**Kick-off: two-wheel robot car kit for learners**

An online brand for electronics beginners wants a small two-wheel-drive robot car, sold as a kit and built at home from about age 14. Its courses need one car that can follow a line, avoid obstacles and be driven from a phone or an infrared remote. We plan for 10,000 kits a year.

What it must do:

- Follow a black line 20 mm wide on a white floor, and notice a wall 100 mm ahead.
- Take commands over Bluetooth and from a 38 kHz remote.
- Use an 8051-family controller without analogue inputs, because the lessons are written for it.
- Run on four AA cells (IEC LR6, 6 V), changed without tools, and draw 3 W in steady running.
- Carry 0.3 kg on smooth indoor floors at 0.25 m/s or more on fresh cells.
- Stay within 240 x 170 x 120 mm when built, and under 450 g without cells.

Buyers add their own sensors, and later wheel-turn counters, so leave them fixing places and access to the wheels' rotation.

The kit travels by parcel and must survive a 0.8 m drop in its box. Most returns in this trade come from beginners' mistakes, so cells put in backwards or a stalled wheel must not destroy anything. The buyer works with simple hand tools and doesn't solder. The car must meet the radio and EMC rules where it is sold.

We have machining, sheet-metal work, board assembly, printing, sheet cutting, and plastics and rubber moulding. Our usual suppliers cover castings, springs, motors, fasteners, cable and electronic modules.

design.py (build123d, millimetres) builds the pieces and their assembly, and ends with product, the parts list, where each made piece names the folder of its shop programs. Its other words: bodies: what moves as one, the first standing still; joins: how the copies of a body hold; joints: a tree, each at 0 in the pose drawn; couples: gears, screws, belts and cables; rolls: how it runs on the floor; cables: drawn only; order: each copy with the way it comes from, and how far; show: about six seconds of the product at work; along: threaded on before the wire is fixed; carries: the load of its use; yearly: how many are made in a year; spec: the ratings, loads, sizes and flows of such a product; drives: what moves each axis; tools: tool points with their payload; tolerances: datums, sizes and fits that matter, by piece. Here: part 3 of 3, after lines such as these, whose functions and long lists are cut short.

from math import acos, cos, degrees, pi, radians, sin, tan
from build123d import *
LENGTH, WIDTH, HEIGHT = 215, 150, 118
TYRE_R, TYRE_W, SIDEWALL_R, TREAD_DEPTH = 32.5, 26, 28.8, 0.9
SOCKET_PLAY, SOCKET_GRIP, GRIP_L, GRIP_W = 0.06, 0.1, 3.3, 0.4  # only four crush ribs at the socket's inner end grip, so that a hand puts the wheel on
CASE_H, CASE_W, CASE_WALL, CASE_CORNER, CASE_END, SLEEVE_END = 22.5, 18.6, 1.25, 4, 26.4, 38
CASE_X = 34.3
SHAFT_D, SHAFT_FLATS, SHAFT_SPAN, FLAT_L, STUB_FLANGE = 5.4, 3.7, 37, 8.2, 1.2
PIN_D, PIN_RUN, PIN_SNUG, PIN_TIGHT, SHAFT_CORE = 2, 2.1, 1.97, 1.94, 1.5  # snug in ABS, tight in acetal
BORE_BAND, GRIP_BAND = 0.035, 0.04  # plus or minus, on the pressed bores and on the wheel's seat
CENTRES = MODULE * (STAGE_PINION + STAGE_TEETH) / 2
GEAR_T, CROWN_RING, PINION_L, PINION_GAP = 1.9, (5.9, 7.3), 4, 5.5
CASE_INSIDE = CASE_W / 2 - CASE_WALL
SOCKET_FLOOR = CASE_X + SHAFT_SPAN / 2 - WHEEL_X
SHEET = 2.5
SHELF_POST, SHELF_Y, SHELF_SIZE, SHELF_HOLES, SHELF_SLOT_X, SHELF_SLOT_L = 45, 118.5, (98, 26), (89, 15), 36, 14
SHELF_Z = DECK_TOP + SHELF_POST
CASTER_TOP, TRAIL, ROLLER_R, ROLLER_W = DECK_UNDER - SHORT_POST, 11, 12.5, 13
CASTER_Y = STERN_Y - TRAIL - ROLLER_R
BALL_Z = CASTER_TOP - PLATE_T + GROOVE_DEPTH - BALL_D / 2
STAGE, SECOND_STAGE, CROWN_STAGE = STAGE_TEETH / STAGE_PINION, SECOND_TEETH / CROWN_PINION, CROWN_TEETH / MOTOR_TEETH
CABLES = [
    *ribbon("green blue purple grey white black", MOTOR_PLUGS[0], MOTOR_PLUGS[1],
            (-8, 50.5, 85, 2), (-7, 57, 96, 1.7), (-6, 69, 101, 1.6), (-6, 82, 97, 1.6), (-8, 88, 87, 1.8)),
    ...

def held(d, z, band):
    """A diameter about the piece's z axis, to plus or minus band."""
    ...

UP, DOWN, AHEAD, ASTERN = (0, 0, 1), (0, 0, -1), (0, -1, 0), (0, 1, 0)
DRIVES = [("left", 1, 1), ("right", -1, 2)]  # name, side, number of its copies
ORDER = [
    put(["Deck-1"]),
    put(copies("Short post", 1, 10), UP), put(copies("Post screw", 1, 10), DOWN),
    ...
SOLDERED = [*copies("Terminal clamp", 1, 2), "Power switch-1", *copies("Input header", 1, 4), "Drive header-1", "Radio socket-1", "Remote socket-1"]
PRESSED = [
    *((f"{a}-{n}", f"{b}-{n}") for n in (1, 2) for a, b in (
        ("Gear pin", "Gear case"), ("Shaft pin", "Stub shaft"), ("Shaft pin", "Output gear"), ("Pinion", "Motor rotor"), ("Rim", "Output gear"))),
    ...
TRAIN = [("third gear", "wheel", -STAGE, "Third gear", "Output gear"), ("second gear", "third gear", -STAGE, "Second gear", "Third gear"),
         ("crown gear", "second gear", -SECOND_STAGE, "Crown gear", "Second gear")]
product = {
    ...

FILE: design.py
    "joins": [
        *([part, "Controller board-1", "solder"] for part in SOLDERED),
        *([a, b, "press"] for a, b in PRESSED),
        *([f"Motor strap-{n}", f"{half}-{n}", "snap"] for n in (1, 2) for half in ("Gear case", "Gear cover")),
        *([f"Tyre-{n}", f"Rim-{n}", "snap"] for n in (1, 2)),  # the beads go over the flanges
    ],
    "tolerances": {
        "Pinion": {"features": [held(PIN_TIGHT, PINION_L / 2, BORE_BAND)]},
        "Stub shaft": {"features": [held(PIN_TIGHT, CASE_INSIDE, BORE_BAND)]},
        "Output gear": {"features": [held(PIN_TIGHT, CASE_INSIDE, BORE_BAND), held(SHAFT_D, (SHAFT_SPAN - GRIP_L) / 2, GRIP_BAND)]},
        "Rim": {"features": [held(SHAFT_D - SOCKET_GRIP, SOCKET_FLOOR - GRIP_L / 2, GRIP_BAND)]},
    },
    "joints": [
        *({"name": f"{name} {body}", "type": "hinge", "on": "frame", "moves": f"{name} {body}", "at": [side * CASE_X, y, TYRE_R], "axis": axis}
          for name, side, n in DRIVES for body, y, axis in (
              ("wheel", 0, [1, 0, 0]), ("third gear", CENTRES, [1, 0, 0]), ("second gear", 0, [1, 0, 0]), ("crown gear", CENTRES, [1, 0, 0]), ("rotor", CASE_END, [0, 1, 0]))),
        {"name": "caster swivel", "type": "hinge", "on": "frame", "moves": "caster swivel", "at": [0, CASTER_Y, BALL_Z], "axis": [0, 0, 1]},
        {"name": "caster roller", "type": "hinge", "on": "caster swivel", "moves": "caster roller", "at": [0, CASTER_Y + TRAIL, ROLLER_R], "axis": [1, 0, 0]},
    ],
    "couples": [
        *({"follows": f"{name} {follows}", "drive": f"{name} {drive}", "ratio": ratio, "between": [f"{a}-{n}", f"{b}-{n}"]} for name, side, n in DRIVES for follows, drive, ratio, a, b in TRAIN),
        *({"follows": f"{name} rotor", "drive": f"{name} crown gear", "ratio": side * CROWN_STAGE, "between": [f"Pinion-{n}", f"Crown gear-{n}"]} for name, side, n in DRIVES),
    ],
    # At 6 V on the motor's tags; the bridges drop about 2 V, so that four cells give two thirds of this speed and peak
    "drives": [{"joint": f"{name} wheel", "by": [f"Motor can-{n}", f"Motor rotor-{n}"], "rated": 0.03, "peak": 0.08, "speed": 1200, "brake": False} for name, side, n in DRIVES],
    "rolls": {"along": list(AHEAD), "wheels": [["left wheel", "Tyre-1"], ["right wheel", "Tyre-2"], ["caster roller", "Caster roller-1"]]},
    "tools": [{"on": "Payload shelf-1", "at": [0, SHELF_Y, SHELF_Z + SHEET], "payload_kg": 0.3}],
    "carries": [{"on": ["Payload shelf-1"], "newtons": 3}],
    # Rails
    #   VBAT  four AA cells, 6 V (6 to 12 V allowed), 2.6 A with both motors stalled: red and black 22 AWG from the holder's bow eyelets to the controller's terminal
    #   VSW   VBAT behind a 2.6 A resettable fuse and two 5.3 A MOSFETs back to back, for logic and motors alike: the latching switch turns on one, and the other blocks a reversed battery;
    #         red and black 22 AWG from the controller's J2 to the driver's supply terminal
    #   VIN   VSW, lifted to 6 V by a step-up converter whenever it is less, 0.21 A: the 5 V stand while the motors pull the cells down to 3 V
    #   +5V   the controller's regulator on VIN, 0.21 A of its 0.5: microcontroller, buzzer, four sensors, remote receiver, radio, and the driver's logic by the orange wire from J2
    #         (the jumper of the driver's own regulator is left off, since it would drop out on four cells)
    #   +3V3  the radio board's regulator, 30 mA
    # Loads and inputs
    #   left and right motor, 1.2 A stalled: the driver's bridges A and B, 2 A each, with their flyback diodes and the chip's thermal cut-out; on 12 V the duty is held to half;
    #         a red and a black 22 AWG wire from each side terminal to the motor's tags
    #   ENB, IN4 to IN1, ENA: P1.0 to P1.5 through the six-wire ribbon
    #   left and right line sensor, left and right obstacle sensor: P3.7, P3.4, P3.6, P3.3, each through a three-wire ribbon (+5V, GND, OUT)
    #   radio: P3.0 and P3.1; remote receiver: P3.2; both stand in sockets
    "cables": CABLES,
    "order": ORDER,
    "show": [
        {"move": {"roll": 220}, "seconds": 1.7},
        {"move": {"roll": 180, "caster swivel": 180}, "seconds": 0.7},
        {"move": {"roll": 20}, "seconds": 1.2},
        {"move": {"roll": 60, "caster swivel": 360}, "seconds": 0.7},
        {"move": {"roll": 260}, "seconds": 1.7},
    ],
    "spec": {"size": [LENGTH, WIDTH, HEIGHT], "grams": 405, "volts": 6, "watts": 3},
}
